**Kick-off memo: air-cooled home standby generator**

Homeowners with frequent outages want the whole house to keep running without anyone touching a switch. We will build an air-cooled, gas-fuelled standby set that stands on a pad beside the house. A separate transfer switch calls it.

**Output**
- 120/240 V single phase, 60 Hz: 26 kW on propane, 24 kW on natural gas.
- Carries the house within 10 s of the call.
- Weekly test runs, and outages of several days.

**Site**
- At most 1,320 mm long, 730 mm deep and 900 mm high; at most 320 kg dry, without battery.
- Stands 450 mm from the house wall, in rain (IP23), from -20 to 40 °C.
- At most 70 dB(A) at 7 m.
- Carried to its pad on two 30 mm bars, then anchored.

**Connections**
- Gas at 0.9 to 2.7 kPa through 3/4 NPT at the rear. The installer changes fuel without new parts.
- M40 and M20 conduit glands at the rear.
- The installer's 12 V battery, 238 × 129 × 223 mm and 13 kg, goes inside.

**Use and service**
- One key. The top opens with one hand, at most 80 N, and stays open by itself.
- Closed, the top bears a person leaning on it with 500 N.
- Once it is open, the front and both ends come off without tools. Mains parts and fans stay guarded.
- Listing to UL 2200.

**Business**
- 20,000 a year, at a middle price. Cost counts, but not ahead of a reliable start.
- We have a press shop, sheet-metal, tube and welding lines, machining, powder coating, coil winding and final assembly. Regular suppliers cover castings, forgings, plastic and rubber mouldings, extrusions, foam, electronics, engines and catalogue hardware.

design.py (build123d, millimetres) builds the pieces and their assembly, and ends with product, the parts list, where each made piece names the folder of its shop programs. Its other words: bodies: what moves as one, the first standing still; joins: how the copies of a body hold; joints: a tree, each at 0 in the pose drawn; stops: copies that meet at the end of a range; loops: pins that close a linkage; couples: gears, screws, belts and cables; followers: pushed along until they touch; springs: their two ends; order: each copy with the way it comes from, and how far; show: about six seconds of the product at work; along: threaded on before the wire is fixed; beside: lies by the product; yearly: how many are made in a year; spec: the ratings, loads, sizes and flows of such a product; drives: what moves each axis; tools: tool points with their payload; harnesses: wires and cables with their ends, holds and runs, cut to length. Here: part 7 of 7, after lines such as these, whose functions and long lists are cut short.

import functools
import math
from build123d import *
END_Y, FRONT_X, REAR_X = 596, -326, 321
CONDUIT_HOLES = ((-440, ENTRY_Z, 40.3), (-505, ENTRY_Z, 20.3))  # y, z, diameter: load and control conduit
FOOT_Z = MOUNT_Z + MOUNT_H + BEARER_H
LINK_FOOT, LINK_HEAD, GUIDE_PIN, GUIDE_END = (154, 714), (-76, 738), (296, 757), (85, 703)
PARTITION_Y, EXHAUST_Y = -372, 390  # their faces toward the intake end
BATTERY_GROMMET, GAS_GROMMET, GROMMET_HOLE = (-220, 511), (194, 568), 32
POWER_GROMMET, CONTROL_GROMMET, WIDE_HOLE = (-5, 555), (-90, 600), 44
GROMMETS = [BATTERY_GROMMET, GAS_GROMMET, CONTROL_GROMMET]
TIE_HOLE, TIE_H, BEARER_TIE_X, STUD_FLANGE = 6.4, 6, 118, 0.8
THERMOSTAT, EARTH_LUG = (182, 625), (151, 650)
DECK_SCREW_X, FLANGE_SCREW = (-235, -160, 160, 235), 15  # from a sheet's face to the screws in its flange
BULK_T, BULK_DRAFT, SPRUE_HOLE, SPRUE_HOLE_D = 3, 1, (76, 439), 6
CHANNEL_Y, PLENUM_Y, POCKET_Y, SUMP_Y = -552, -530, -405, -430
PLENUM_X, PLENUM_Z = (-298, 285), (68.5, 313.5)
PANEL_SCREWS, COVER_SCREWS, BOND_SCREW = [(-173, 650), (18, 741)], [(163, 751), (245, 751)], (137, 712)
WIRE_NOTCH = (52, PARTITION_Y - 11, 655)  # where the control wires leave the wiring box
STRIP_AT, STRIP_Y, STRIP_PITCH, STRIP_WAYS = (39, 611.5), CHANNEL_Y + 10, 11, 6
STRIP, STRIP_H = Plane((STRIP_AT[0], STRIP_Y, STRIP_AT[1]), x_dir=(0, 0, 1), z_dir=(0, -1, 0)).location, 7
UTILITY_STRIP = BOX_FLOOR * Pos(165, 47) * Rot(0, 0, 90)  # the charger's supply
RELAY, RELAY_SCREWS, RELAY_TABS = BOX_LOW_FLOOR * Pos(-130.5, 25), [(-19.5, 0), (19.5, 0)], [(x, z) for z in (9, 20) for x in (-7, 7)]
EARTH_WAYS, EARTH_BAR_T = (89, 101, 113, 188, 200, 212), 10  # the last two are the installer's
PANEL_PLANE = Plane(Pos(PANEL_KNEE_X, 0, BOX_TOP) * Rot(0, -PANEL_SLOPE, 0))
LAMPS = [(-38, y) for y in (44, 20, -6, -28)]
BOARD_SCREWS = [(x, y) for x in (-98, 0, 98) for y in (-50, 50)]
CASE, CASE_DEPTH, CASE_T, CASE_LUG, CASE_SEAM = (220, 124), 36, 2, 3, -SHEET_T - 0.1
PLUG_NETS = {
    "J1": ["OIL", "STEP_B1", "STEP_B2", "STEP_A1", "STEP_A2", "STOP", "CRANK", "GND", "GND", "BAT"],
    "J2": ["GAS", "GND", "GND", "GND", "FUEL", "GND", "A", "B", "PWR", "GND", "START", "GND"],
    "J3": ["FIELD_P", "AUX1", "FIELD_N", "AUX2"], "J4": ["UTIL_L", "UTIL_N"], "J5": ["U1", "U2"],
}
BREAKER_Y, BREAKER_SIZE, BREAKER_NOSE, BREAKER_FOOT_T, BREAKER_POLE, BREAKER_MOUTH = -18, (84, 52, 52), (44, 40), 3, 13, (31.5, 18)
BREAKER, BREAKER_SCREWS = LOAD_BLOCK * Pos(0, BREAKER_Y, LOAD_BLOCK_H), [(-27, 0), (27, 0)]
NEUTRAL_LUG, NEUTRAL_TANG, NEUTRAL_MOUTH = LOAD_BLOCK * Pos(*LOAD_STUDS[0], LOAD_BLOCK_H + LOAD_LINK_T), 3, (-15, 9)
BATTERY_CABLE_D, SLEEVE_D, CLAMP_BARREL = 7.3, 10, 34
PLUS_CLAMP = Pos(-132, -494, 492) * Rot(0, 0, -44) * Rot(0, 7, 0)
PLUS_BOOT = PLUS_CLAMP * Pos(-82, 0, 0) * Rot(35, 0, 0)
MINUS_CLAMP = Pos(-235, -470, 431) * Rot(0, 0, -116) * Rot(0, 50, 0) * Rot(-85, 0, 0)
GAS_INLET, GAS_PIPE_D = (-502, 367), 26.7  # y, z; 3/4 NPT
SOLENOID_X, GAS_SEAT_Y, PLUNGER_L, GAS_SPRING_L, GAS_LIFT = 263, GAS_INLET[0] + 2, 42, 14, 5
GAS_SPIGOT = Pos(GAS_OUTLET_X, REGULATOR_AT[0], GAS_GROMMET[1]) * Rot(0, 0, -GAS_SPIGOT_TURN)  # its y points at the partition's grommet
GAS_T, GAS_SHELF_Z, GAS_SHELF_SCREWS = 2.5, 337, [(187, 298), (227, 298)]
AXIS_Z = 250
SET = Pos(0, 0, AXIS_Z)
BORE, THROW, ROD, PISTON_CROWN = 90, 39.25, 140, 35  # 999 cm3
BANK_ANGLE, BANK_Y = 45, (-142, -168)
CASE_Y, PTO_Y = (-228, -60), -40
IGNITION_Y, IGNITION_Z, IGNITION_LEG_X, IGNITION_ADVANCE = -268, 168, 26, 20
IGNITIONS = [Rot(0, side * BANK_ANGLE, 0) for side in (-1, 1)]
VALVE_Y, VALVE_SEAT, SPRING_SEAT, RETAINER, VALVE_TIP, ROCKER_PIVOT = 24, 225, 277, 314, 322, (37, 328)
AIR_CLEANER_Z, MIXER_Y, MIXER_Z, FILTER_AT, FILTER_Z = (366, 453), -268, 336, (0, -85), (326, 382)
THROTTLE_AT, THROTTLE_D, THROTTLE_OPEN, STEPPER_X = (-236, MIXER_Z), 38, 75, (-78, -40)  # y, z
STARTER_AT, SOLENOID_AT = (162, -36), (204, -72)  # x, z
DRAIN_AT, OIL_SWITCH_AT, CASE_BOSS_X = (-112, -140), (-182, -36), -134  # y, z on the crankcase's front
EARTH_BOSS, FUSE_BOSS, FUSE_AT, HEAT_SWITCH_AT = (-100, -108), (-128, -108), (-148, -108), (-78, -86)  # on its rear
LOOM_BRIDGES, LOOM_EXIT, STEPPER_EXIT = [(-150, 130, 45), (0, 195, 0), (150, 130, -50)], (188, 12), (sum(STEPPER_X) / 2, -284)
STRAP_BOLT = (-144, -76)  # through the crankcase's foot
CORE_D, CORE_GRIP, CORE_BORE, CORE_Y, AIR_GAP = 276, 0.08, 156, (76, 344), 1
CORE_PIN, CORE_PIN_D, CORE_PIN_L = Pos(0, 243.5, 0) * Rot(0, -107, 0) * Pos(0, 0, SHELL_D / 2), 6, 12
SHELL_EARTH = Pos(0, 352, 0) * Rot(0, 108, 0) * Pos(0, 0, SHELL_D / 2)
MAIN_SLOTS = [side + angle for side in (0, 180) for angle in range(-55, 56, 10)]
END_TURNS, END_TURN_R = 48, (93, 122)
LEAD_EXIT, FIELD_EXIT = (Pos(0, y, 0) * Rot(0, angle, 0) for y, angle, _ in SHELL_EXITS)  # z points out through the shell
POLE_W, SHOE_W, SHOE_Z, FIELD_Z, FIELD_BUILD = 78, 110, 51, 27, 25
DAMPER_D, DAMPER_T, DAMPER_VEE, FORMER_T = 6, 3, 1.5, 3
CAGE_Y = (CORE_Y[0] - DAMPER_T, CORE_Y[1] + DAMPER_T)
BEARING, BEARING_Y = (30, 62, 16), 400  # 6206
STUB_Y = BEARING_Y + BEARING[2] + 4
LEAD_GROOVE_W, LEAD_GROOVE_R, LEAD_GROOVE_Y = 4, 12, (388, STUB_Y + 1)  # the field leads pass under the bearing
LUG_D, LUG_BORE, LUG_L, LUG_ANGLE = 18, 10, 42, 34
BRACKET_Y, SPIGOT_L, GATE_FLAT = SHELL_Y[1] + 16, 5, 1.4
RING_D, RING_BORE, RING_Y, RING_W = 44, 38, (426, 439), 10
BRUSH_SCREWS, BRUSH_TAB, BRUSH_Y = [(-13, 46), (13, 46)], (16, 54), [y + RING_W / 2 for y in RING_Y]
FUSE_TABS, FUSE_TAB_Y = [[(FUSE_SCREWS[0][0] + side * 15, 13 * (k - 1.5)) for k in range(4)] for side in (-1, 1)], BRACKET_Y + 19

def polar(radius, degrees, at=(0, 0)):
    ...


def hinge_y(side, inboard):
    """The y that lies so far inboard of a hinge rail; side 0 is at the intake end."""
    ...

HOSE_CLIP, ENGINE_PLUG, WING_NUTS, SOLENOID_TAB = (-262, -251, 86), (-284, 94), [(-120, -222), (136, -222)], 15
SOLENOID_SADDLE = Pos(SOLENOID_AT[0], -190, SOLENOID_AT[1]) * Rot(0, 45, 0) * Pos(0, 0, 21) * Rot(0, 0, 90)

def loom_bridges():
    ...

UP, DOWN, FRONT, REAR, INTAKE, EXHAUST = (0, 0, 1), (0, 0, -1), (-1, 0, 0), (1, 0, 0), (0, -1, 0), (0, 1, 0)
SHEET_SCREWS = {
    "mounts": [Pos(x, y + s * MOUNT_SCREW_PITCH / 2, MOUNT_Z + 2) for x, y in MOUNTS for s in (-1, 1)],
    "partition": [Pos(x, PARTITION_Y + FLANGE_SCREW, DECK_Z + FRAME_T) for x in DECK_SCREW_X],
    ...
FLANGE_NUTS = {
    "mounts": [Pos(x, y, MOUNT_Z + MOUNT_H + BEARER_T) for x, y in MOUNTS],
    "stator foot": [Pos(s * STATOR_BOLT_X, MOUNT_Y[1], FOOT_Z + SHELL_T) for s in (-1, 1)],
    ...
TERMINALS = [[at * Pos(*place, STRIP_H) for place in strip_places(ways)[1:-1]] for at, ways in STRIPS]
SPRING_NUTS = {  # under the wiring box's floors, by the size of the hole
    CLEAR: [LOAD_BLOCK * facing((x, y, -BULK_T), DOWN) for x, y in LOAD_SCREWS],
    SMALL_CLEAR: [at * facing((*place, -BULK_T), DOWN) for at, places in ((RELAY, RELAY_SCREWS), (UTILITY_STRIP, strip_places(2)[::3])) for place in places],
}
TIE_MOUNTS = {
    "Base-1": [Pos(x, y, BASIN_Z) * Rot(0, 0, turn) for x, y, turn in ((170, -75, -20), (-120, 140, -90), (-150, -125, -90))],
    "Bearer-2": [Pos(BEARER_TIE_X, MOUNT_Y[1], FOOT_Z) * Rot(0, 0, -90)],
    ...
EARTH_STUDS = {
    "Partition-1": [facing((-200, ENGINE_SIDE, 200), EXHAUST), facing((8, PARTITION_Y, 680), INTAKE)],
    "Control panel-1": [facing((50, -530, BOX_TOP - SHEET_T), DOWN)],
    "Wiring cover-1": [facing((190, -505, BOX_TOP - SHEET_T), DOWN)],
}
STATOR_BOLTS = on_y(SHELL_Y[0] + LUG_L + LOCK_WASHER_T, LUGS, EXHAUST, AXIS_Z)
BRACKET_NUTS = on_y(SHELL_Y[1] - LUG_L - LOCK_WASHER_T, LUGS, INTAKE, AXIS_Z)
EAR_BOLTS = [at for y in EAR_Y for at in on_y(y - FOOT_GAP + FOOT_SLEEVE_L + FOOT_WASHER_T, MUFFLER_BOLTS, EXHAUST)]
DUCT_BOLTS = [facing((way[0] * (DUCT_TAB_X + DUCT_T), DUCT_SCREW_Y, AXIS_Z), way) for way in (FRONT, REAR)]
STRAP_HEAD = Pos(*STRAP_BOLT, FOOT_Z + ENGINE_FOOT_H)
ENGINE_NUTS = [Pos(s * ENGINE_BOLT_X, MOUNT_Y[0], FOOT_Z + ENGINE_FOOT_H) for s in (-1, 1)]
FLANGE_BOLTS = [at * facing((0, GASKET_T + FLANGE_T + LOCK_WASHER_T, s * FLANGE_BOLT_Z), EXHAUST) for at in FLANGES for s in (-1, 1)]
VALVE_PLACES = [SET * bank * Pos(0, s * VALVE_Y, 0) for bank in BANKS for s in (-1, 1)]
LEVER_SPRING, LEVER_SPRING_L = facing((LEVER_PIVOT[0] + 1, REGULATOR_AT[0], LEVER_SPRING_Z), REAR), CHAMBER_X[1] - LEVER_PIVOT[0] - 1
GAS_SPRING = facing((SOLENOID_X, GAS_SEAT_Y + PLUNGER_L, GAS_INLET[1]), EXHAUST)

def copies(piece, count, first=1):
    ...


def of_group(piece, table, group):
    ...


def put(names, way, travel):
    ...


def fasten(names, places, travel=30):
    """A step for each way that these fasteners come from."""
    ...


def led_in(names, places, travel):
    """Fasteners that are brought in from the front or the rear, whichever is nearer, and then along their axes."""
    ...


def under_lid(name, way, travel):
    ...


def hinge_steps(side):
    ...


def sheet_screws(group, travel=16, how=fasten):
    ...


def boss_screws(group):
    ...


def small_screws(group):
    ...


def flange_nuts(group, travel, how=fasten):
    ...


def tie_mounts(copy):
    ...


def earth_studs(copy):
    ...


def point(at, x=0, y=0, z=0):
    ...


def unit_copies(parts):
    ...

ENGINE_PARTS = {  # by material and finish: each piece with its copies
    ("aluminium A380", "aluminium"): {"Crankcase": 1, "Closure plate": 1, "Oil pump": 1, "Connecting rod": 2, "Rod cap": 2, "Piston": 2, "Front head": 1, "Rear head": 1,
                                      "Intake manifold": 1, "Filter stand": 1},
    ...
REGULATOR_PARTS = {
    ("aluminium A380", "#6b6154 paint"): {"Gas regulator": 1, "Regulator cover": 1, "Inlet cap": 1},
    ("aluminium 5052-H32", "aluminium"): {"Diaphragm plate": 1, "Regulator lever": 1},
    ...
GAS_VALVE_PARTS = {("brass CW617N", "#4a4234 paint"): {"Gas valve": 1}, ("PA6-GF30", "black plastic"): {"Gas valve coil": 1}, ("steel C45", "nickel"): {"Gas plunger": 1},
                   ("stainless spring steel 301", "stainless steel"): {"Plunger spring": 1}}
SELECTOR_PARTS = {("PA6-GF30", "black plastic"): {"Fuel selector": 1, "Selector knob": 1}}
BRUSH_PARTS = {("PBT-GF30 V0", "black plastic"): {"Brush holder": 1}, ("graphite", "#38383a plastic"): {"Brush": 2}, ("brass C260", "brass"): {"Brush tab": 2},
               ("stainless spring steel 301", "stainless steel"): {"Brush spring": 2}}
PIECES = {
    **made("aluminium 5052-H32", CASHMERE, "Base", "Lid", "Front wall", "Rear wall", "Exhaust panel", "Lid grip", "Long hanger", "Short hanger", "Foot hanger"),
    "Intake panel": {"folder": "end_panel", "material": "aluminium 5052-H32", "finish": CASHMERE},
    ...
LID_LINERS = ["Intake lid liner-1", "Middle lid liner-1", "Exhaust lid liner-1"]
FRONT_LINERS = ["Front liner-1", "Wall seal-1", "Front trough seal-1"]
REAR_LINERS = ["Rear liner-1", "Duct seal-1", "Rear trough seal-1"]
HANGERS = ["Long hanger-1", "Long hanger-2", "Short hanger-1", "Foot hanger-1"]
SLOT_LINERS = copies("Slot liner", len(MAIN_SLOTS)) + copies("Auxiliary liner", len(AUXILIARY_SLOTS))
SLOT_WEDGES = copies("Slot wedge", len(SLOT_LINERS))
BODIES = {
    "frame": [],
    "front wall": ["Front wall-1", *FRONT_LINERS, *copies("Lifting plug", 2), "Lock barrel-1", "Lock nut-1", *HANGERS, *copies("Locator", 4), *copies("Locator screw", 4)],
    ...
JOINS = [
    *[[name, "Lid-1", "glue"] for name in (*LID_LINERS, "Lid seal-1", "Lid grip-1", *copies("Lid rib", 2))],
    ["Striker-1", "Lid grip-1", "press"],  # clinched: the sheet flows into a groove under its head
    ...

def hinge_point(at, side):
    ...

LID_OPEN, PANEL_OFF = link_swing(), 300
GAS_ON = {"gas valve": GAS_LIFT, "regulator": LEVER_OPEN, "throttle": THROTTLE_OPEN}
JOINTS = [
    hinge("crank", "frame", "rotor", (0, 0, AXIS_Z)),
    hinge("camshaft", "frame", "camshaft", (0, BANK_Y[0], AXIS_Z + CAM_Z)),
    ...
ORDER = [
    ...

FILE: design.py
    {"group": "rotor", "steps": [
        {"put": ["Rotor shaft-1"]}, put("Coil former-1", EXHAUST, 420), put("Rotor key-1", UP, 20), put("@caged core", EXHAUST, 390), put("Coil former-2", EXHAUST, 120),
        put(["Pole liner-1", "Pole liner-4"], REAR, 40), put(["Pole liner-2", "Pole liner-3"], FRONT, 40), {"put": copies("Field coil", 2), "in_place": "wound"},
        put(copies("Brace pad", 4), REAR, 20), put(copies("Brace pad", 4, 5), FRONT, 20),
        *[put(copies(piece, 2, first), way, 70) for first, way in ((1, REAR), (3, FRONT)) for piece in ("Coil brace", "Brace screw")],
        put("Fan key-1", UP, 20), put("Alternator fan-1", INTAKE, 60), put(["Bearing inner ring-1", "Bearing outer ring-1"], EXHAUST, 70), put("@slip rings", EXHAUST, 45)]},
    # The finished rotor is balanced in two planes, which no step says
    {"group": "wound core", "steps": [
        {"put": ["Stator core-1"]}, put(SLOT_LINERS, EXHAUST, 290),
        {"put": ["Stator winding-1"], "in_place": "wound"}, put(SLOT_WEDGES[:len(MAIN_SLOTS)], EXHAUST, 290),
        {"put": ["Auxiliary winding-1"], "in_place": "wound"}, put(SLOT_WEDGES[len(MAIN_SLOTS):], EXHAUST, 290)]},
    {"group": "stator", "steps": [
        {"put": ["Stator shell-1"]}, put(copies("Stator lug", 4), INTAKE, 60), put(copies("Stator lug", 4, 5), EXHAUST, 60), put("Stator foot-1", DOWN, 60),
        put(copies("Muffler ear", 2), UP, 40), put("Air baffle-1", INTAKE, 20),
        # The weldment's pilots and the core's seat are turned at this point
        put("@wound core", EXHAUST, 390), put("Core pin-1", CORE_PIN.z_axis.direction, 20),
        put("Lead grommet-1", LEAD_EXIT.z_axis.direction, 60), put("Field grommet-1", FIELD_EXIT.z_axis.direction, 60), put("Earth bolt-2", SHELL_EARTH.z_axis.direction, 30)]},
    {"group": "muffler", "steps": [
        {"put": ["Muffler shell-1"]}, put("Muffler baffle-1", FRONT, 110), put("Muffler wall-1", REAR, 130), put("Return tube-1", REAR, 380),
        put("Muffler collector-1", INTAKE, 80), put("Tail pipe-1", EXHAUST, 120), put("Muffler cap-1", FRONT, 30), put("Muffler cap-2", REAR, 30),
        put(copies("Muffler foot", 2), DOWN, 40), put("Front header-1", INTAKE, 80), put("Rear header-1", INTAKE, 80), put(copies("Header flange", 2), INTAKE, 20)]},
    {"group": "stator bearer", "steps": [{"put": ["Bearer-2"]}, *tie_mounts("Bearer-2")]},
    {"group": "end bracket", "steps": [
        {"put": ["End bracket-1"]}, put("Bearing O-ring-1", EXHAUST, 20), put("Fuse block-1", EXHAUST, 20), put(copies("Fuse screw", 2), EXHAUST, 20)]},
    {"group": "duct", "steps": [{"put": ["Alternator duct-1"]}, put("Collar seal-1", INTAKE, 70)]},
    {"group": "set", "steps": [
        {"put": unit_copies(ENGINE_PARTS)}, put(["Stepper case-1", "Stepper shaft-1"], FRONT, 220), put(copies("Stepper screw", 2), FRONT, 220),
        {"put": ["Fuse holder-1", "Solenoid relay-1"], "path": [[20, 0, 0], [0, 0, -30], [110, 0, 0]]},
        put(["Holder bolt-1", "Earth bolt-1"], REAR, 130), *led_in(["Strap bolt-1"], [STRAP_HEAD], 42), put("Strap nut-1", DOWN, 30),
        put("Adapter-1", EXHAUST, 80), put(copies("Adapter bolt", 4), EXHAUST, 30),
        put("@rotor", EXHAUST, 80), put("Rotor washer-1", EXHAUST, 20), put("Rotor bolt-1", EXHAUST, 480),
        put("@stator", EXHAUST, 460), *led_in(copies("Lock washer", 4), STATOR_BOLTS, 5), *led_in(copies("Stator bolt", 4), STATOR_BOLTS, 65),
        put("@end bracket", EXHAUST, 80), put(copies("Bracket bolt", 4), EXHAUST, 80), *led_in(copies("Lock washer", 4, 5), BRACKET_NUTS, 18),
        *led_in(copies("M8 nut", 4), BRACKET_NUTS, 18),
        put(unit_copies(BRUSH_PARTS), UP, 40), put(copies("Brush screw", 2), EXHAUST, 20),
        put("Bearer-1", DOWN, 30), put("@stator bearer", DOWN, 30), put(of_group("Flange nut", FLANGE_NUTS, "stator foot"), INTAKE, 60),
        put(copies("Engine bolt", 2) + copies("Foot bolt", 2), DOWN, 50), *led_in(copies("M10 nut", 2), ENGINE_NUTS, 18),
        put(copies("Exhaust gasket", 2), EXHAUST, 20), put("@muffler", UP, 60), *led_in(copies("Lock washer", 4, 9), FLANGE_BOLTS, 70),
        *led_in(copies("Flange bolt", 4), FLANGE_BOLTS, 70), *led_in(copies("Muffler sleeve", 4), EAR_BOLTS, 6), *led_in(copies("Muffler washer", 4), EAR_BOLTS, 2),
        *led_in(copies("Muffler bolt", 4), EAR_BOLTS, 25.5), *flange_nuts("muffler", 14, led_in),
        put("@duct", EXHAUST, 90), put(copies("Duct washer", 2), INTAKE, 30), *fasten(copies("Duct bolt", 2), DUCT_BOLTS)]},
    put("@set", UP, 60), *flange_nuts("mounts", 14),
    {"group": "partition", "steps": [
        {"put": ["Partition-1"]}, *earth_studs("Partition-1"), *tie_mounts("Partition-1"),
        put(copies("Grommet", len(GROMMETS)) + ["Power grommet-1", "Blanking plug-1", "Plenum liner-1", "Thermostat-1", "Earth lug-1"], INTAKE, 30),
        put(copies("Thermostat screw", 2), INTAKE, 20), *sheet_screws("earth lug"),
        put("Battery strap-1", INTAKE, 30), *sheet_screws("battery strap"),
        put(["Inlet seal-1", "Snorkel seal-1", "Hanger pin-1"], EXHAUST, 50), *flange_nuts("intake pin", 45), *hinge_steps(0), put("Partition seal-1", UP, 90)]},
    put("@partition", INTAKE, 100), *[{"put": [name], "path": [[0, 0, 16], [0, 45, 0], [math.copysign(250, x), 0, 0]]}
                                      for name, x in zip(of_group("Sheet screw", SHEET_SCREWS, "partition"), DECK_SCREW_X)],
    {"group": "exhaust frame", "steps": [
        {"put": ["Exhaust frame-1"]}, put("Hanger pin-2", EXHAUST, 50), *flange_nuts("exhaust pin", 45), {"put": ["Heat shield-1"], "path": [[52, 0, 0], [0, -120, 0]]},
        *sheet_screws("heat shield"), *sheet_screws("post"), *hinge_steps(1)]},
    put("@exhaust frame", UP, 600), *sheet_screws("exhaust frame", 16, led_in),
    {"group": "load terminals", "steps": [
        {"put": ["Load block-1"]}, put(copies("Load stud", 2), UP, 40), put("Load link-1", UP, 40), *small_screws("links"),
        put("Neutral lug-1", UP, 40), *flange_nuts("studs", 30),
        put(["Breaker case-1", "Breaker handle-1"], BREAKER.z_axis.direction, 40), put(copies("Breaker screw", 2), BREAKER.z_axis.direction, 70)]},
    {"group": "bulkhead", "steps": [
        {"put": ["Bulkhead-1"]}, put("Side plate-1", FRONT, 40), put("Side plate-2", REAR, 40), *sheet_screws("side plates"),
        put("Earth bar-1", EXHAUST, 190), *sheet_screws("bond"), put("Terminal strip-1", INTAKE, 20), put(["Utility strip-1", "Start relay-1"], UP, 130),
        put(copies("Strip screw", 2), INTAKE, 25), *small_screws("utility strip"), *small_screws("relay"),
        *fasten(copies("Terminal screw", STRIP_WAYS + 2), sum(TERMINALS, []), 15),
        put("@load terminals", UP, 80), *sheet_screws("load block"), *fasten(copies("Spring nut", 2) + copies("Small spring nut", 4), sum(SPRING_NUTS.values(), []), 15)]},
    put("Box barrier-1", INTAKE, 60), *sheet_screws("barrier"), put("@bulkhead", INTAKE, 200), *sheet_screws("bulkhead"),
    put("Gas stay-1", INTAKE, 200), *sheet_screws("gas stay", 200), put("Gas shelf-1", INTAKE, 120), *boss_screws("gas shelf"),
    {"group": "gas train", "steps": [{"put": unit_copies(REGULATOR_PARTS)}, put(unit_copies(GAS_VALVE_PARTS), REAR, 30), put(unit_copies(SELECTOR_PARTS), UP, 30)]},
    put("@gas train", INTAKE, 200), {"put": copies("Regulator bolt", 2), "path": [[-16, 0, 0], [0, -200, 0]]},
    {"put": ["Hose clamp-1"], "path": [list(GAS_SPIGOT.y_axis.direction * 20), [-45, 0, 0], [0, -200, 0]]}, put("Hose clamp-2", REAR, 320),
    {"put": ["Gas hose-1"], "in_place": "threaded"},
    put(["Plus boot-1", "Minus boot-1"], INTAKE, 200), put("Plus sleeve-1", INTAKE, 200), put(["Plus clamp-1", "Minus clamp-1"], INTAKE, 200),
    {"group": "board", "steps": [
        {"put": ["Regulator sink-1"]}, *[put(names, PANEL_PLANE.z_dir, 15) for names in ("Thermal pad-1", "Controller board-1", ["Display-1", *copies("Sink screw", 2)])]]},
    {"group": "controller", "steps": [
        {"put": ["Controller bezel-1"]}, put(["USB cap-1", *copies("Light pipe", len(LAMPS))], PANEL_PLANE.z_dir, 15),
        *[put(names, -PANEL_PLANE.z_dir, 85) for names in ("Keypad-1", "@board", "Controller case-1", copies("Board screw", len(BOARD_SCREWS)))]]},
    {"group": "control panel", "steps": [
        {"put": ["Control panel-1"]}, *earth_studs("Control panel-1"), {"put": ["@controller"], "path": [list(PANEL_PLANE.x_dir * -CASE_LUG), list(PANEL_PLANE.z_dir * 85)]},
        *small_screws("bezel"), put("Warning label-1", UP, 15)]},
    put("@control panel", UP, 90), *boss_screws("control panel"),
    {"group": "wiring cover", "steps": [{"put": ["Wiring cover-1"]}, *earth_studs("Wiring cover-1")]},
    put("@wiring cover", UP, 70), *boss_screws("wiring cover"), put("Duct cover-1", EXHAUST, 110), *small_screws("duct cover"),
    {"group": "rear wall", "steps": [
        {"put": ["Rear wall-1"]}, put(REAR_LINERS, FRONT, 100), put(["Pipe grommet-1", *copies("Lifting plug", 2, 3)], REAR, 20),
        put(copies("Locator", 4, 5), FRONT, 20), put(copies("Locator screw", 4, 5), FRONT, 20)]},
    put("@rear wall", REAR, 120), *sheet_screws("rear wall"),
    {"group": "front wall", "steps": [
        {"put": ["Front wall-1"]}, put(HANGERS, REAR, 100), *[put(name, REAR, 100) for name in FRONT_LINERS], put(copies("Lifting plug", 2), FRONT, 20),
        put(["Lock barrel-1", "Lock plug-1"], FRONT, 40), put("Lock nut-1", REAR, 80),
        put("Lock hook-1", REAR, 60), put("Hook screw-1", REAR, 60), put(copies("Locator", 4), REAR, 20), put(copies("Locator screw", 4), REAR, 20)]},
    {"group": "lid", "steps": [
        {"put": ["Lid-1"]}, put(copies("Lid rib", 2), DOWN, 100), *sheet_screws("ribs"), put(LID_LINERS, DOWN, 100), put(copies("Rib liner", 2), DOWN, 100),
        put("Lid grip-1", DOWN, 40), put("Striker-1", FRONT, 45), put("Lid seal-1", DOWN, 30)]},
    put("@lid", UP, 120), *[{"put": [name], "path": [list(at.z_axis.direction * 250), [0, 0, -66], [-600, 0, 0]]}
                            for name, at in zip(of_group("Sheet screw", SHEET_SCREWS, "rails"), SHEET_SCREWS["rails"])],
    {"group": "exhaust panel", "steps": [{"put": ["Exhaust panel-1"]}, put("Outlet guard-1", INTAKE, 30), *small_screws("guard")]},
    under_lid("@front wall", (-1, 0, 1), 200), under_lid("@exhaust panel", (0, 1, 1), 60),
    put("Intake panel-1", REAR, 50),
]

# Supplies and loads
#   120/240 V, 109 A   from the stator's two windings, whose joint is the neutral; "Stator leads" to the breaker and the neutral link, where the house's cables land
#   137 V, 4 A   from the auxiliary winding, and 240 V, 0.1 A for sensing; "Field leads" to fuses of 6.3 A and 1 A on the end bracket;
#       "Excitation" in one length from these to the controller's regulator, and with 6 A back to the brushes;
#       "Rotor lead" and "Coil link" through both coils
#   120 V, 0.3 A   from the installer's utility circuit; "Utility leads" from its strip to the controller's charger
#   12 V, 150 A for 5 s   from the installer's battery; "Battery" to the starter's solenoid, and back from the crankcase
#   12 V, 35 A to pull in and 10 A to hold   from the solenoid's stud through a fuse of 25 A and the solenoid relay to the solenoid's tab, in "Engine harness"
#   12 V, 3 A   from that stud through a fuse of 10 A; "Engine harness" to the engine's plug, and back to the solenoid relay's coil, the throttle's stepper, both coils'
#       cut-off and the temperature switch; "Engine loom" from that plug to the controller and the start relay, and on to the oil switch
#   12 V, 1 A   from the controller; "Controls" through the thermostat to the gas valve, to the fuel plug, the terminal strip and the gas train's shelf
#   Earth   from the earth bar to the stator (in "Stator leads"), the partition and both covers ("Bond"); "Earth strap" across the rubber mounts;
#       base and rear wall by their serrated screws. The neutral is bonded at the transfer switch


def end(on, by, at, out, **more):
    return {"on": on, "by": by, "at": list(at), "out": list(out), **more}


def inline(at, out, other, by="bullet", **more):
    """Half of a pair of plugs."""
    return {"body": "frame", "by": by, "at": list(at), "out": list(out), "mates": other, **more}


def pins(points):
    return {str(k): list(at) for k, at in enumerate(points, 1)}


def through(grommet, dz=0, reach=24):
    """Points that lead a run through a grommet of the partition, toward the engine."""
    return [[grommet[0], PARTITION_Y + y, grommet[1] + dz] for y in (-reach, reach)]


def dressed(*via, **more):
    return {"via": list(via), "dressed": True, **more}


def tie(copy, k, bundle):
    at = TIE_MOUNTS[copy][k]
    return {"tie": of_group("Tie mount", TIE_MOUNTS, copy)[k], "at": point(at, z=TIE_H + bundle / 2), "along": list(at.x_axis.direction)}


def board_plug(reference):
    return {"board": "Controller board-1", "ref": reference}


def from_board(reference, far_ends):
    """A wire from each pin of a plug of the board: its far end, size and amps. The fuel plug ties its input to ground."""
    return [[net.replace("FUEL", "FUEL>GND"), f"{reference}.{k}", *wire] for k, (net, wire) in enumerate(zip(PLUG_NETS[reference], far_ends), 1)]


def lead(name, after, net, wire, amps, start, way, finish, **holds):
    """A harness of one wire."""
    return {"name": name, "after": after, "ends": {"a": start, "b": finish}, "holds": holds, "runs": [dressed("a", *way, "b")], "wires": [[net, "a.1", "b.1", wire, amps]]}


def clamp_end(pole, clamp):
    return end(f"{pole} clamp-1", "lead", point(clamp, -CLAMP_BARREL), -clamp.x_axis.direction)


def breaker_end(side):
    return end("Breaker case-1", "screw", point(BREAKER, -BREAKER_MOUTH[0], side * BREAKER_POLE, BREAKER_MOUTH[1]), FRONT)


def fuse_end(row):
    tabs = [point(SET, x, FUSE_TAB_Y, z) for x, z in FUSE_TABS[row]]
    return end("Fuse block-1", "spade 6.3", (*tabs[0][:2], AXIS_Z), EXHAUST, row=UP, pins=pins(tabs))


def earth_end(copy, k, way):
    at = EARTH_STUDS[copy][k]
    return end(of_group("Earth stud", EARTH_STUDS, copy)[k], "ring M6", point(at, z=STUD_FLANGE), way, row=list(at.z_axis.direction))


def bar_end(k):
    return end("Earth bar-1", "screw", (EARTH_WAYS[k], CHANNEL_Y + BULK_T + EARTH_BAR_T, BOND_SCREW[1]), EXHAUST)


POWER_WIRE, FIELD_WIRE, EARTH_WIRE, ROTOR_WIRE = "AWG1 silicone 600 V", "AWG18 silicone 600 V", "16 mm2 flex green-yellow", "AWG18 PTFE white"
COIL_Y, COIL_Z = (CAGE_Y[0] - FORMER_T - FIELD_BUILD, CAGE_Y[1] + FORMER_T + FIELD_BUILD), FIELD_Z + 6
SPOKE, SOLENOID = SET * Rot(0, LUG_ANGLE, 0), SET * Pos(SOLENOID_AT[0], CASE_Y[0] + 88, SOLENOID_AT[1])
FUEL_PLUG, OIL_PLUG = (100, -416, 458), (-160, -159, 156)
FUSED_LEADS = [("AUX1", "auxiliary.1", "blue", 4), ("AUX2", "auxiliary.2", "blue", 4), ("U1", "taps.1", "brown", 0.1), ("U2", "taps.2", "brown", 0.1)]
FIELD_PINS = [(pin, f"{FIELD_WIRE} {colour}", amps) for pin, colour, amps in (
    ("brush 1.1", "red", 6), ("fuses.1", "blue", 4), ("brush 2.1", "red", 6), ("fuses.2", "blue", 4), ("fuses.3", "brown", 0.1), ("fuses.4", "brown", 0.1))]
HARNESSES = [
    *[lead(f"Rotor lead {k}", "@slip rings", net, ROTOR_WIRE, 6, end(f"Field coil-{k}", "lead", point(SET, 0, COIL_Y[1], side * COIL_Z), EXHAUST),
           [0, point(SET, 0, 383, side * 29), point(SET, 0, 388, side * 17), "groove", 0, point(SET, 0, STUB_Y - 3, side * 14)],
           end(f"Slip ring-{k}", "solder", point(SET, 0, y + RING_W - 2, side * (RING_BORE / 2 - 1)), INTAKE),
           groove={"by": "glue", "on": "Rotor shaft-1", "at": point(SET, 0, BEARING_Y - 3, side * (LEAD_GROOVE_R + 1.2)), "along": EXHAUST})
      for k, net, side, y in zip((1, 2), ("FIELD_P", "FIELD_N"), (1, -1), RING_Y)],
    lead("Coil link", "Field coil-2", "FIELD_MID", ROTOR_WIRE, 6, end("Field coil-1", "lead", point(SET, 12, COIL_Y[1], COIL_Z), EXHAUST),
         [0, point(SET, 16, 384, 27), "shaft", 0, point(SET, 16, 384, -27)], end("Field coil-2", "lead", point(SET, 12, COIL_Y[1], -COIL_Z), EXHAUST),
         shaft={"by": "glue", "on": "Rotor shaft-1", "at": point(SET, 19.2, 386), "along": DOWN}),
    lead("Battery plus", "Plus clamp-1", "BAT", "16 mm2 flex red", 5, clamp_end("Plus", PLUS_CLAMP),
         [0, point(PLUS_BOOT, -54), through(BATTERY_GROMMET, 5)[1], [-258, -348, 490], [-275, -346, 438], "high", 0, [-275, -352, 180], [-266, -356, 104], "low", 0, "rear",
          0, [215, -350, 100], [232, -280, 130], [262, -170, 170]],
         end("Starter-1", "ring M8", point(SOLENOID), REAR, row=EXHAUST),
         **{name: tie("Partition-1", k, BATTERY_CABLE_D) for k, name in enumerate(("high", "low", "rear"), 3)}),
    lead("Battery minus", "Minus clamp-1", "GND", "16 mm2 flex black", 5, clamp_end("Minus", MINUS_CLAMP),
         [0, point(MINUS_CLAMP, -66), *through(BATTERY_GROMMET, -5), [-228, -350, 470], [-230, -364, 420], "tie", 0, [-226, -350, 245], [-228, -280, 165], [-222, -235, 122],
          [-218, -182, 106], [-214, -110, 108], [-198, -72, 121]],
         end("Strap bolt-1", "ring M6", point(STRAP_HEAD), (-1, 0.2, 0), row=UP), tie=tie("Partition-1", 2, BATTERY_CABLE_D)),
    lead("Earth strap", "@partition", "PE", "10 mm2 flex grey", 0, end("Strap bolt-1", "ring M6", (*STRAP_BOLT, FOOT_Z), (-1, 0.3, 0), row=DOWN),
         [0, [-192, -70, 88], [-252, -140, 74], [-256, -235, 76], [-238, -266, 108], [-216, -300, 132], [-202, -350, 155]], earth_end("Partition-1", 0, DOWN)),
    {"name": "Stator leads", "after": "@bulkhead",
     "ends": {"stator": end("Stator winding-1", "lead", point(SET * LEAD_EXIT, z=END_TURN_R[1]), LEAD_EXIT.z_axis.direction,
                            pins=pins(point(SET * LEAD_EXIT, *polar(6.5, 120 * k), END_TURN_R[1]) for k in range(3))),
              "shell": end("Earth bolt-2", "ring M6", point(SET * SHELL_EARTH), INTAKE, row=list(SHELL_EARTH.z_axis.direction)),
              "line 1": breaker_end(-1), "line 2": breaker_end(1), "earth": bar_end(1),
              "neutral": end("Neutral lug-1", "screw", point(NEUTRAL_LUG, NEUTRAL_MOUTH[0], 0, NEUTRAL_MOUTH[1]), FRONT)},
     "holds": {"bearer": tie("Bearer-2", 0, 26), "deck": tie("Base-1", 0, 26), "riser": tie("Partition-1", 6, 26), "top": tie("Partition-1", 7, 26),
               "fan": {"at": [6, -432, 622], "along": [0.2, 0, 1]}},
     "runs": [dressed("stator", 0, [128, 370, 108], [140, 320, 95], [122, 270, 113], "bearer",
                      0, [105, 150, 108], [20, 112, 86], [-50, 75, 74], [-55, 0, 65], [20, -45, 63], "deck",
                      0, [225, -96, 80], [270, -150, 82], [270, -345, 82], "riser", 0, [262, -350, 478], "top", 0, [-5, -348, 478], through(POWER_GROMMET, reach=34)[1],
                      through(POWER_GROMMET, reach=56)[0], "fan", cover="sleeve"),
              dressed("shell", 0, [140, 300, 200], [124, 262, 135], "bearer"),
              dressed("fan", 0, [18, -454, 680], [40, -456, 727], "line 1"), dressed("fan", 0, [18, -431, 680], [40, -430, 727], "line 2"),
              dressed("fan", 0, [18, -410, 675], [38, -399, 720], "neutral"),
              dressed("fan", 0, [16, -470, 665], [36, -488, 712], [72, -494, 722], [101, -506, 714], "earth")],
     "wires": [["U1", "stator.1", "line 1.1", f"{POWER_WIRE} black", 109], ["N", "stator.2", "neutral.1", f"{POWER_WIRE} white", 109],
               ["U2", "stator.3", "line 2.1", f"{POWER_WIRE} black", 109], ["PE", "shell.1", "earth.1", EARTH_WIRE]]},
    {"name": "Field leads", "after": "Brush screw-2",
     "ends": {"taps": end("Stator winding-1", "lead", point(SET, -104, CORE_Y[1] + END_TURNS, 14), EXHAUST, row=UP, pitch=4),
              "auxiliary": end("Auxiliary winding-1", "lead", point(SET, -88, CORE_Y[1] + END_TURNS), EXHAUST, row=UP, pitch=4), "fuses": fuse_end(0)},
     "holds": {"window": {"at": point(SET, -98, 440, 5), "along": EXHAUST}},
     "runs": [dressed("taps", 0, "window"), dressed("auxiliary", 0, "window"), dressed("window", 0, [-100, 492, 252], [-66, 492, 250], "fuses", cover="sleeve")],
     "wires": [[net, source, f"fuses.{k}", f"{FIELD_WIRE} {colour}", amps] for k, (net, source, colour, amps) in enumerate(FUSED_LEADS, 1)]},

    {"name": "Excitation", "after": "Gas hose-1",
     "ends": {**{f"brush {k}": end(f"Brush tab-{k}", "spade 6.3", point(SET, -BRUSH_TAB[0], y, BRUSH_TAB[1]), FRONT) for k, y in enumerate(BRUSH_Y, 1)},
              "fuses": fuse_end(1), "J3": board_plug("J3"), "J5": board_plug("J5")},
     "holds": {"spoke": {"tie": "End bracket-1", "at": point(SPOKE, -108, BRACKET_Y + 1.4), "along": list(-SPOKE.x_axis.direction)},
               "bracket": {"at": [-120, 404, 222], "along": [0.05, -0.5, -0.85]},
               "bearer": tie("Base-1", 1, 8), "deck": tie("Base-1", 2, 8), "foot": {"at": [-238, -288, 84], "along": [-0.3, -0.15, 1]}, "riser": tie("Partition-1", 0, 23),
               "fan": {"at": [-14, -484, 640], "along": [0.4, 0, 0.9]}},
     "runs": [*[dressed(f"brush {k}", 0, [-62, y - 4, 300], "spoke") for k, y in enumerate(BRUSH_Y, 1)],
              dressed("spoke", 0, [-108, 425, 320], [-118, 426, 290], [-116, 420, 255], "bracket"),
              dressed("fuses", 0, [-36, 496, 248], [-70, 496, 218], [-112, 462, 226], [-118, 420, 236], "bracket"),
              dressed("bracket", 0, point(SET * FIELD_EXIT, 22, 4, 128), point(SET * FIELD_EXIT, z=130), point(SET * FIELD_EXIT, z=160), [-126, 366, 100], [-118, 342, 60],
                      [-116, 300, 54], [-116, 215, 54], "bearer", 0, [-124, 60, 54], [-146, -50, 54], "deck",
                      0, [-152, -240, 54], [-178, -278, 54], [-218, -283, 55], "foot", cover="sleeve"),
              dressed("foot", 0, [-256, -315, 218], [-256, -326, 297], [-246, -342, 365], "riser", cover="conduit 17"),
              dressed("riser", 0, [-80, -352, 505], *through(CONTROL_GROMMET, -6)[::-1], [-80, -450, 596], [-40, -482, 600], "fan", cover="sleeve"),
              dressed("fan", 0, [0, -470, 668], [-6, -437, 672], "J3"), dressed("fan", 0, [-6, -480, 672], "J5")],
     "wires": [*from_board("J3", FIELD_PINS), *from_board("J5", FIELD_PINS[4:])]},
    lead("Bond 1", "@bulkhead", "PE", EARTH_WIRE, 0, bar_end(0), [0, [88, -518, 710], [71, -492, 704], [71, -410, 702], [58, -382, 703]],
         earth_end("Partition-1", 1, (0.9, 0, 0.4))),
    lead("Bond 2", "Gas hose-1", "PE", "6 mm2 flex green-yellow", 0, bar_end(2), [0, [113, -508, 714], [152, -496, 738], [152, -530, 758]],
         earth_end("Control panel-1", 0, REAR)),
    lead("Bond 3", "@control panel", "PE", "6 mm2 flex green-yellow", 0, bar_end(3), [0, [188, -505, 714], [250, -505, 722], [250, -505, 758]],
         earth_end("Wiring cover-1", 0, REAR)),
    {"name": "Utility leads", "after": "Gas hose-1",
     "ends": {"J4": {**board_plug("J4"), "keyed": "red housing"},
              "strip": end("Utility strip-1", "fork", point(UTILITY_STRIP, z=STRIP_H), FRONT, row=UP, pins=pins(at.position for at in TERMINALS[1]))},
     "runs": [dressed("J4", 0, [-4, -502, 668], [24, -520, 668], [40, -520, 730], [100, -503, 734], [126, -502, 708], "strip")],
     "wires": from_board("J4", [("strip.1", "AWG18 600 V black", 0.3), ("strip.2", "AWG18 600 V white", 0.3)])},
    {"name": "Controls", "after": "Gas hose-1",
     "ends": {"J2": board_plug("J2"),
              "hot in": end("Thermostat-1", "spade 6.3", (THERMOSTAT[0], PARTITION_Y - 8.4, THERMOSTAT[1] + 16), UP),
              "hot out": end("Thermostat-1", "spade 6.3", (THERMOSTAT[0], PARTITION_Y - 8.4, THERMOSTAT[1] - 16), DOWN),
              "valve": end("Gas valve coil-1", "lead", (SOLENOID_X, GAS_INLET[0] + 42, GAS_INLET[1] - 19), DOWN, row=EXHAUST, pitch=3),
              "frame": end("Gas shelf-1", "ring M6", (GAS_SHELF_SCREWS[0][0], PLENUM_Y - GAS_T, GAS_SHELF_SCREWS[0][1]), (-0.7, 0, 0.7), row=INTAKE),
              "fuel 1": inline(FUEL_PLUG, INTAKE, "Controls.fuel 2"), "fuel 2": inline(FUEL_PLUG, EXHAUST, "Controls.fuel 1"),  # joined for natural gas, apart for propane
              "strip": end("Terminal strip-1", "fork", point(STRIP, z=STRIP_H), FRONT, row=INTAKE, pins=pins(at.position for at in TERMINALS[0]))},
     "holds": {"box": {"at": [-30, -505, 614], "along": REAR}, "notch": {"at": [WIRE_NOTCH[0] + 8, *WIRE_NOTCH[1:]], "along": [0.9, 0, -0.4]},
               "pair": {"at": [98, FUEL_PLUG[1], 545], "along": DOWN}, "gas": {"at": [141, -515, 375], "along": [0.2, -0.45, -0.87]}},
     "runs": [["J2", 195, [-168, -492, 604], [-120, -502, 612], "box"],  # slack to plug in the lifted panel
              dressed("box", 0, [30, -494, 616], [38, -450, 632], [34, -392, 655], "notch"),
              dressed("box", 0, [-4, -508, 613], [10, -530, 612], "strip"),
              dressed("notch", 0, [110, -385, 644], [150, -395, 652], [172, -384, 662], "hot in"),
              dressed("notch", 0, [78, -400, 622], [94, -412, 575], "pair"),
              *[dressed("pair", 0, [100, y, 490], [100, y, FUEL_PLUG[2]], f"fuel {k}") for k, y in ((1, -448), (2, -384))],
              dressed("notch", 0, [90, -400, 613], [114, -442, 522], [128, -480, 425], "gas"),
              dressed("hot out", 0, [176, -385, 585], [153, -405, 548], [136, -415, 530], [135, -425, 472], [137, -480, 410], "gas"),
              dressed("gas", 0, [156, -533, 334], "frame"),
              dressed("gas", 0, [158, -540, 322], [169, -545, 292], [184, -546, 272], [204, -545, 258], [222, -544, 251], [239, -542, 250], [259, -541, 261],
                      [270, -540, 285], [268, -538, 326], [263, -475, 326], "valve")],
     "wires": [["GAS COIL", "hot out.1", "valve.1", "0.75 mm2 white", 1],
               *from_board("J2", [("hot in.1", "0.75 mm2 grey", 1), ("valve.2", "0.75 mm2 white", 1), *[("frame.1", "0.75 mm2 blue", 1)] * 2,
                                  *[(f"fuel {k}.1", "0.75 mm2 grey", 0.1) for k in (1, 2)], *[(f"strip.{k + 1}", "0.75 mm2 grey", 0.2) for k in range(STRIP_WAYS)]])]},
    {"name": "Engine loom", "after": "Gas hose-1",
     "ends": {"J1": board_plug("J1"), "engine": end("Engine plug-1", "Mini-Fit 2x5", (-245, -284, AXIS_Z + 82), DOWN, row=EXHAUST),
              "relay": end("Start relay-1", "spade 6.3", point(RELAY, 0, 24, 14.5), RELAY.y_axis.direction, row=REAR, pins=pins(point(RELAY, x, 24, z) for x, z in RELAY_TABS)),
              "oil": inline(OIL_PLUG, (0, -0.7, -0.7), "Oil switch lead.b")},
     "holds": {"box": {"at": [-135, -440, 592], "along": REAR}, "tie": tie("Partition-1", 1, 10), "fork": {"at": [-214, -340, 312], "along": [-0.3, 0.3, -0.9]},
               "low": tie("Partition-1", 8, 2.4)},
     "runs": [["J1", 105, [-176, -425, 586], "box"],
              dressed("box", 0, [-98, -425, 604], *through(CONTROL_GROMMET, 5), [-108, -350, 575], "tie", 0, [-160, -360, 485], [-212, -364, 420], [-214, -364, 365], "fork"),
              dressed("box", 0, [-118, -455, 590], "relay"), dressed("fork", 0, [-226, -322, 288], [-245, -288, 290], "engine"),
              dressed("fork", 0, [-208, -338, 270], [-172, -360, 215], "low", 0, [-170, -358, 128], [-158, -270, 126], [-160, -195, 130], "oil")],
     "wires": [*from_board("J1", [("oil.1", "0.75 mm2 green", 0.1), *[(f"engine.{k}", "0.75 mm2 white", 0.5) for k in range(4, 9)],
                                  *[(f"relay.{k}", "0.75 mm2 white", 0.2) for k in (1, 2)], ("engine.2", "AWG16 white", 3), ("relay.3", "AWG16 white", 3)]),
               ["BAT", "engine.1", "relay.3", "AWG16 white", 3], ["STARTER", "relay.4", "engine.3", "AWG16 white", 0.2], ["OIL", "oil.1", "engine.9", "0.75 mm2 green", 0.1]]},
    lead("Oil switch lead", "Gas hose-1", "OIL", "0.75 mm2 green", 0.1, end("Oil switch-1", "lead", point(SET, -150, *OIL_SWITCH_AT), FRONT),
         [0, [-170, -178, 212], [-166, -148, 192], [-160, -140, 176]], inline(OIL_PLUG, (0, 0.7, 0.7), "Engine loom.oil")),
    {"name": "Engine harness", "after": "Earth bolt-1",  # the blower housing is off while the ties inside it are put on
     "ends": {"plug": end("Engine plug-1", "lead", point(SET, -232, *ENGINE_PLUG), REAR, pins=pins(point(SET, -232, *polar(4, 40 * k, ENGINE_PLUG)) for k in range(9))),
              **{f"coil {k}": end(f"Ignition coil-{k}", "lead", point(SET * at, 0, IGNITION_Y - 16, IGNITION_Z + 8), INTAKE) for k, at in enumerate(IGNITIONS, 1)},
              "stepper": end("Stepper case-1", "JST XA 4", point(SET, STEPPER_EXIT[0], THROTTLE_AT[0] - 21, THROTTLE_AT[1]), INTAKE, row=REAR),
              "stud": end("Starter-1", "ring M8", point(SOLENOID, y=3), (0.7, 0, 0.7), row=EXHAUST),
              "tab": end("Starter-1", "spade 6.3", point(SOLENOID, 0, 10, -SOLENOID_TAB), EXHAUST),
              "fuse": end("Fuse holder-1", "lead", point(SET, 28 - CASE_BOSS_X, *FUSE_AT), REAR, row=UP, pitch=5),
              "heat": end("Temperature switch-1", "lead", point(SET, 14 - CASE_BOSS_X, *HEAT_SWITCH_AT), REAR),
              "earth": end("Crankcase-1", "ring M6", point(SET, -CASE_BOSS_X, *EARTH_BOSS), UP, row=REAR)},
     "holds": {**{name: {"tie": "Blower housing-1", "at": point(SET * at, z=TIE_H + 3.8), "along": list(at.x_axis.direction)}
                  for name, at in zip(("front", "top", "rear"), loom_bridges())},
               "starter": {"tie": "Starter-1", "at": point(SET * SOLENOID_SADDLE, z=TIE_H + 3.5), "along": EXHAUST}, "fan": {"at": [230, -168, 202], "along": EXHAUST},
               "low": {"at": [222, -112, 136], "along": [-0.9, -0.4, 0]}},
     "runs": [dressed("plug", 0, [-200, -286, 344], [-172, -318, 358], "front", 0, [-85, -320, 445], "top", 0, [95, -320, 445], "rear",
                      0, [186, -314, 335], [190, -292, 266], point(SET, LOOM_EXIT[0], -225, LOOM_EXIT[1]), [222, -226, 232], [227, -220, 200], "starter", 0, "fan", cover="sleeve"),
              dressed("front", 0, [-132, -314, 392], "coil 1"), dressed("top", 0, [70, -310, 428], [122, -306, 378], "coil 2"),
              dressed("top", 0, [28, -312, 455], [10, -296, 492], [*STEPPER_EXIT, 525], [*STEPPER_EXIT, AXIS_Z + THROTTLE_AT[1]], "stepper", cover="sleeve"),
              dressed("fan", 0, [230, -137, 204], "stud"), dressed("fan", 0, [240, -130, 200], [226, -98, 182], [206, -92, 164], "tab"),
              dressed("fan", 0, [248, -130, 196], [258, -102, 170], [250, -100, 138], "low"), dressed("low", 0, [196, -112, 138], [180, -78, 162], "heat"),
              dressed("low", 0, [160, -98, 150], [150, -100, 172], [136, -100, 172], "earth"), dressed("low", 0, [206, -124, 137], [198, -148, 142], "fuse")],
     "wires": [["BAT", "stud.1", "fuse.1", "AWG10 red", 13], ["BAT", "fuse.2", "plug.1", "AWG16 red", 3], ["GND", "earth.1", "plug.2", "AWG16 black", 3],
               ["SOLENOID", "fuse.3", "tab.1", "AWG10 blue", 10], ["STARTER", "fuse.4", "plug.3", "AWG16 blue", 0.2], ["GND", "fuse.5", "earth.1", "AWG16 black", 0.2],
               ["OIL", "heat.1", "plug.9", "AWG20 green", 0.1],
               *[[net, f"stepper.{k}", f"plug.{k + 3}", "AWG22 white", 0.5] for k, net in enumerate(PLUG_NETS["J1"][1:5], 1)],
               *[["STOP", f"coil {k}.1", "plug.8", "AWG20 white", 0.5] for k in (1, 2)]]},
]

product = {
    "name": "air-cooled home standby generator, 26 kW",
    "yearly": 20000,
    "pieces": PIECES,
    "bodies": BODIES,
    "joins": JOINS,
    "joints": JOINTS,
    "stops": [
        {"joint": "lid", "at": LID_OPEN, "between": ["Hinge rail-1", "Guide pin-1"]}, {"joint": "lid", "at": 0, "between": ["Lid seal-1", "Front wall-1"]},
        {"joint": "exhaust panel", "at": 0, "between": ["Exhaust panel-1", "Base-1"]}, {"joint": "front wall", "at": 0, "between": ["Front wall-1", "Base-1"]},
    ],
    "loops": [
        *[{"between": [f"rod {k}", "rotor"], "at": [0, y, AXIS_Z - THROW], "axis": EXHAUST} for k, y in enumerate(BANK_Y, 1)],
        {"between": ["lid", "frame"], "type": "slot", "at": [GUIDE_PIN[0], hinge_y(0, -1), GUIDE_PIN[1]], "axis": EXHAUST,
         "along": [GUIDE_END[0] - GUIDE_PIN[0], 0, GUIDE_END[1] - GUIDE_PIN[1]]},
        {"between": ["link 2", "lid"], "at": hinge_point(LINK_HEAD, 1), "axis": EXHAUST},
    ],
    "couples": [{"follows": "camshaft", "drive": "crank", "ratio": -0.5, "between": ["Camshaft-1", "Crankshaft-1"]},
                {"follows": "oil pump", "drive": "crank", "ratio": -1, "between": ["Pump gear-1", "Crankshaft-1"]}],
    "followers": [follower for k in (1, 2, 3, 4) for follower in (
        {"joint": f"pushrod {k}", "between": [f"Pushrod-{k}", "Camshaft-1"], "toward": -1},
        {"joint": f"rocker {k}", "between": [f"Rocker-{k}", f"Pushrod-{k}"], "toward": -1},
        {"joint": f"valve {k}", "between": [f"Valve-{k}", f"Rocker-{k}"], "toward": -1})],
    "springs": [*[{"copy": f"Valve spring-{k}", "from": ["frame", point(at, z=SPRING_SEAT)], "to": [f"valve {k}", point(at, z=RETAINER)]} for k, at in enumerate(VALVE_PLACES, 1)],
                {"copy": "Plunger spring-1", "from": ["frame", point(GAS_SPRING, z=GAS_SPRING_L)], "to": ["gas plunger", point(GAS_SPRING)]},
                {"copy": "Regulator spring-1", "from": ["frame", point(LEVER_SPRING, z=LEVER_SPRING_L)], "to": ["regulator lever", point(LEVER_SPRING)]}],
    "drives": [{"joint": "crank", "by": ["Crankcase-1", "Crankshaft-1"], "rated": 72, "peak": 78, "speed": 21600, "brake": False},
               {"joint": "throttle", "by": ["Stepper case-1", "Stepper shaft-1"], "rated": 0.2, "peak": 0.3, "speed": 360, "brake": False},
               {"joint": "gas valve", "by": ["Gas valve-1", "Gas plunger-1"], "rated": 8, "peak": 15, "speed": 100, "brake": False}],
    "tools": [{"on": "Bulkhead-1", "at": [-170, -465, PLENUM_Z[1]], "payload_kg": 13}],  # the battery's shelf
    "harnesses": HARNESSES,
    "order": ORDER,
    "beside": ["Intake panel-1"],
    "show": [
        {"move": {"fuel": 90}, "seconds": 0.2},
        {"move": {"fuel": 0, "lock": 90}, "seconds": 0.3},
        {"move": {"lid": LID_OPEN}, "seconds": 1.2},
        {"move": {"exhaust panel": PANEL_OFF}, "seconds": 0.5},
        {"move": {"front wall": 3 * PANEL_OFF}, "seconds": 0.8},
        {"move": {"breaker": 50, **GAS_ON}, "seconds": 0.3},
        {"move": {"crank": 1440}, "seconds": 3, "steady": True},
    ],
    "spec": {
        "size": [660, 1193, 820], "grams": 283000,  # dry, without the battery
        "volts": 240, "amps": 109, "watts": 26000, "hz": 60, "ka": 0.9, "watts_lost": 2500, "cooling": "forced air", "ip": "IP23",
        "hot": {"Front header-1": 550, "Rear header-1": 550, "Muffler collector-1": 450,  # skins at full load, in the cooling air
                **{name: 350 for name in ("Muffler shell-1", *copies("Muffler cap", 2), "Tail pipe-1")}},
        "mates": [*[[name, f"post clamp {pole}", point(at, z=-6.5), list(-at.z_axis.direction)]
                    for name, pole, at in (("Plus clamp-1", "+", PLUS_CLAMP), ("Minus clamp-1", "-", MINUS_CLAMP))],
                  ["Load stud-2", "stud M8"], ["Gas valve-1", "NPT 3/4"],
                  *[["Rear wall-1", f"gland hole M{d:.0f}", [REAR_X, y, z], REAR] for y, z, d in CONDUIT_HOLES]],
        "flows": [{"of": "natural gas", "bar": 0.027, "in": [285, *GAS_INLET], "out": [26, MIXER_Y, AXIS_Z + MIXER_Z], "bore": 11,
                   "open": GAS_ON, "shut": {**GAS_ON, "gas valve": 0}}],
        "swap": {"pull": [-1, 0, 1], "grip": "Front wall-1", "release": "lock", "live": False, "tools": False},
    },
}
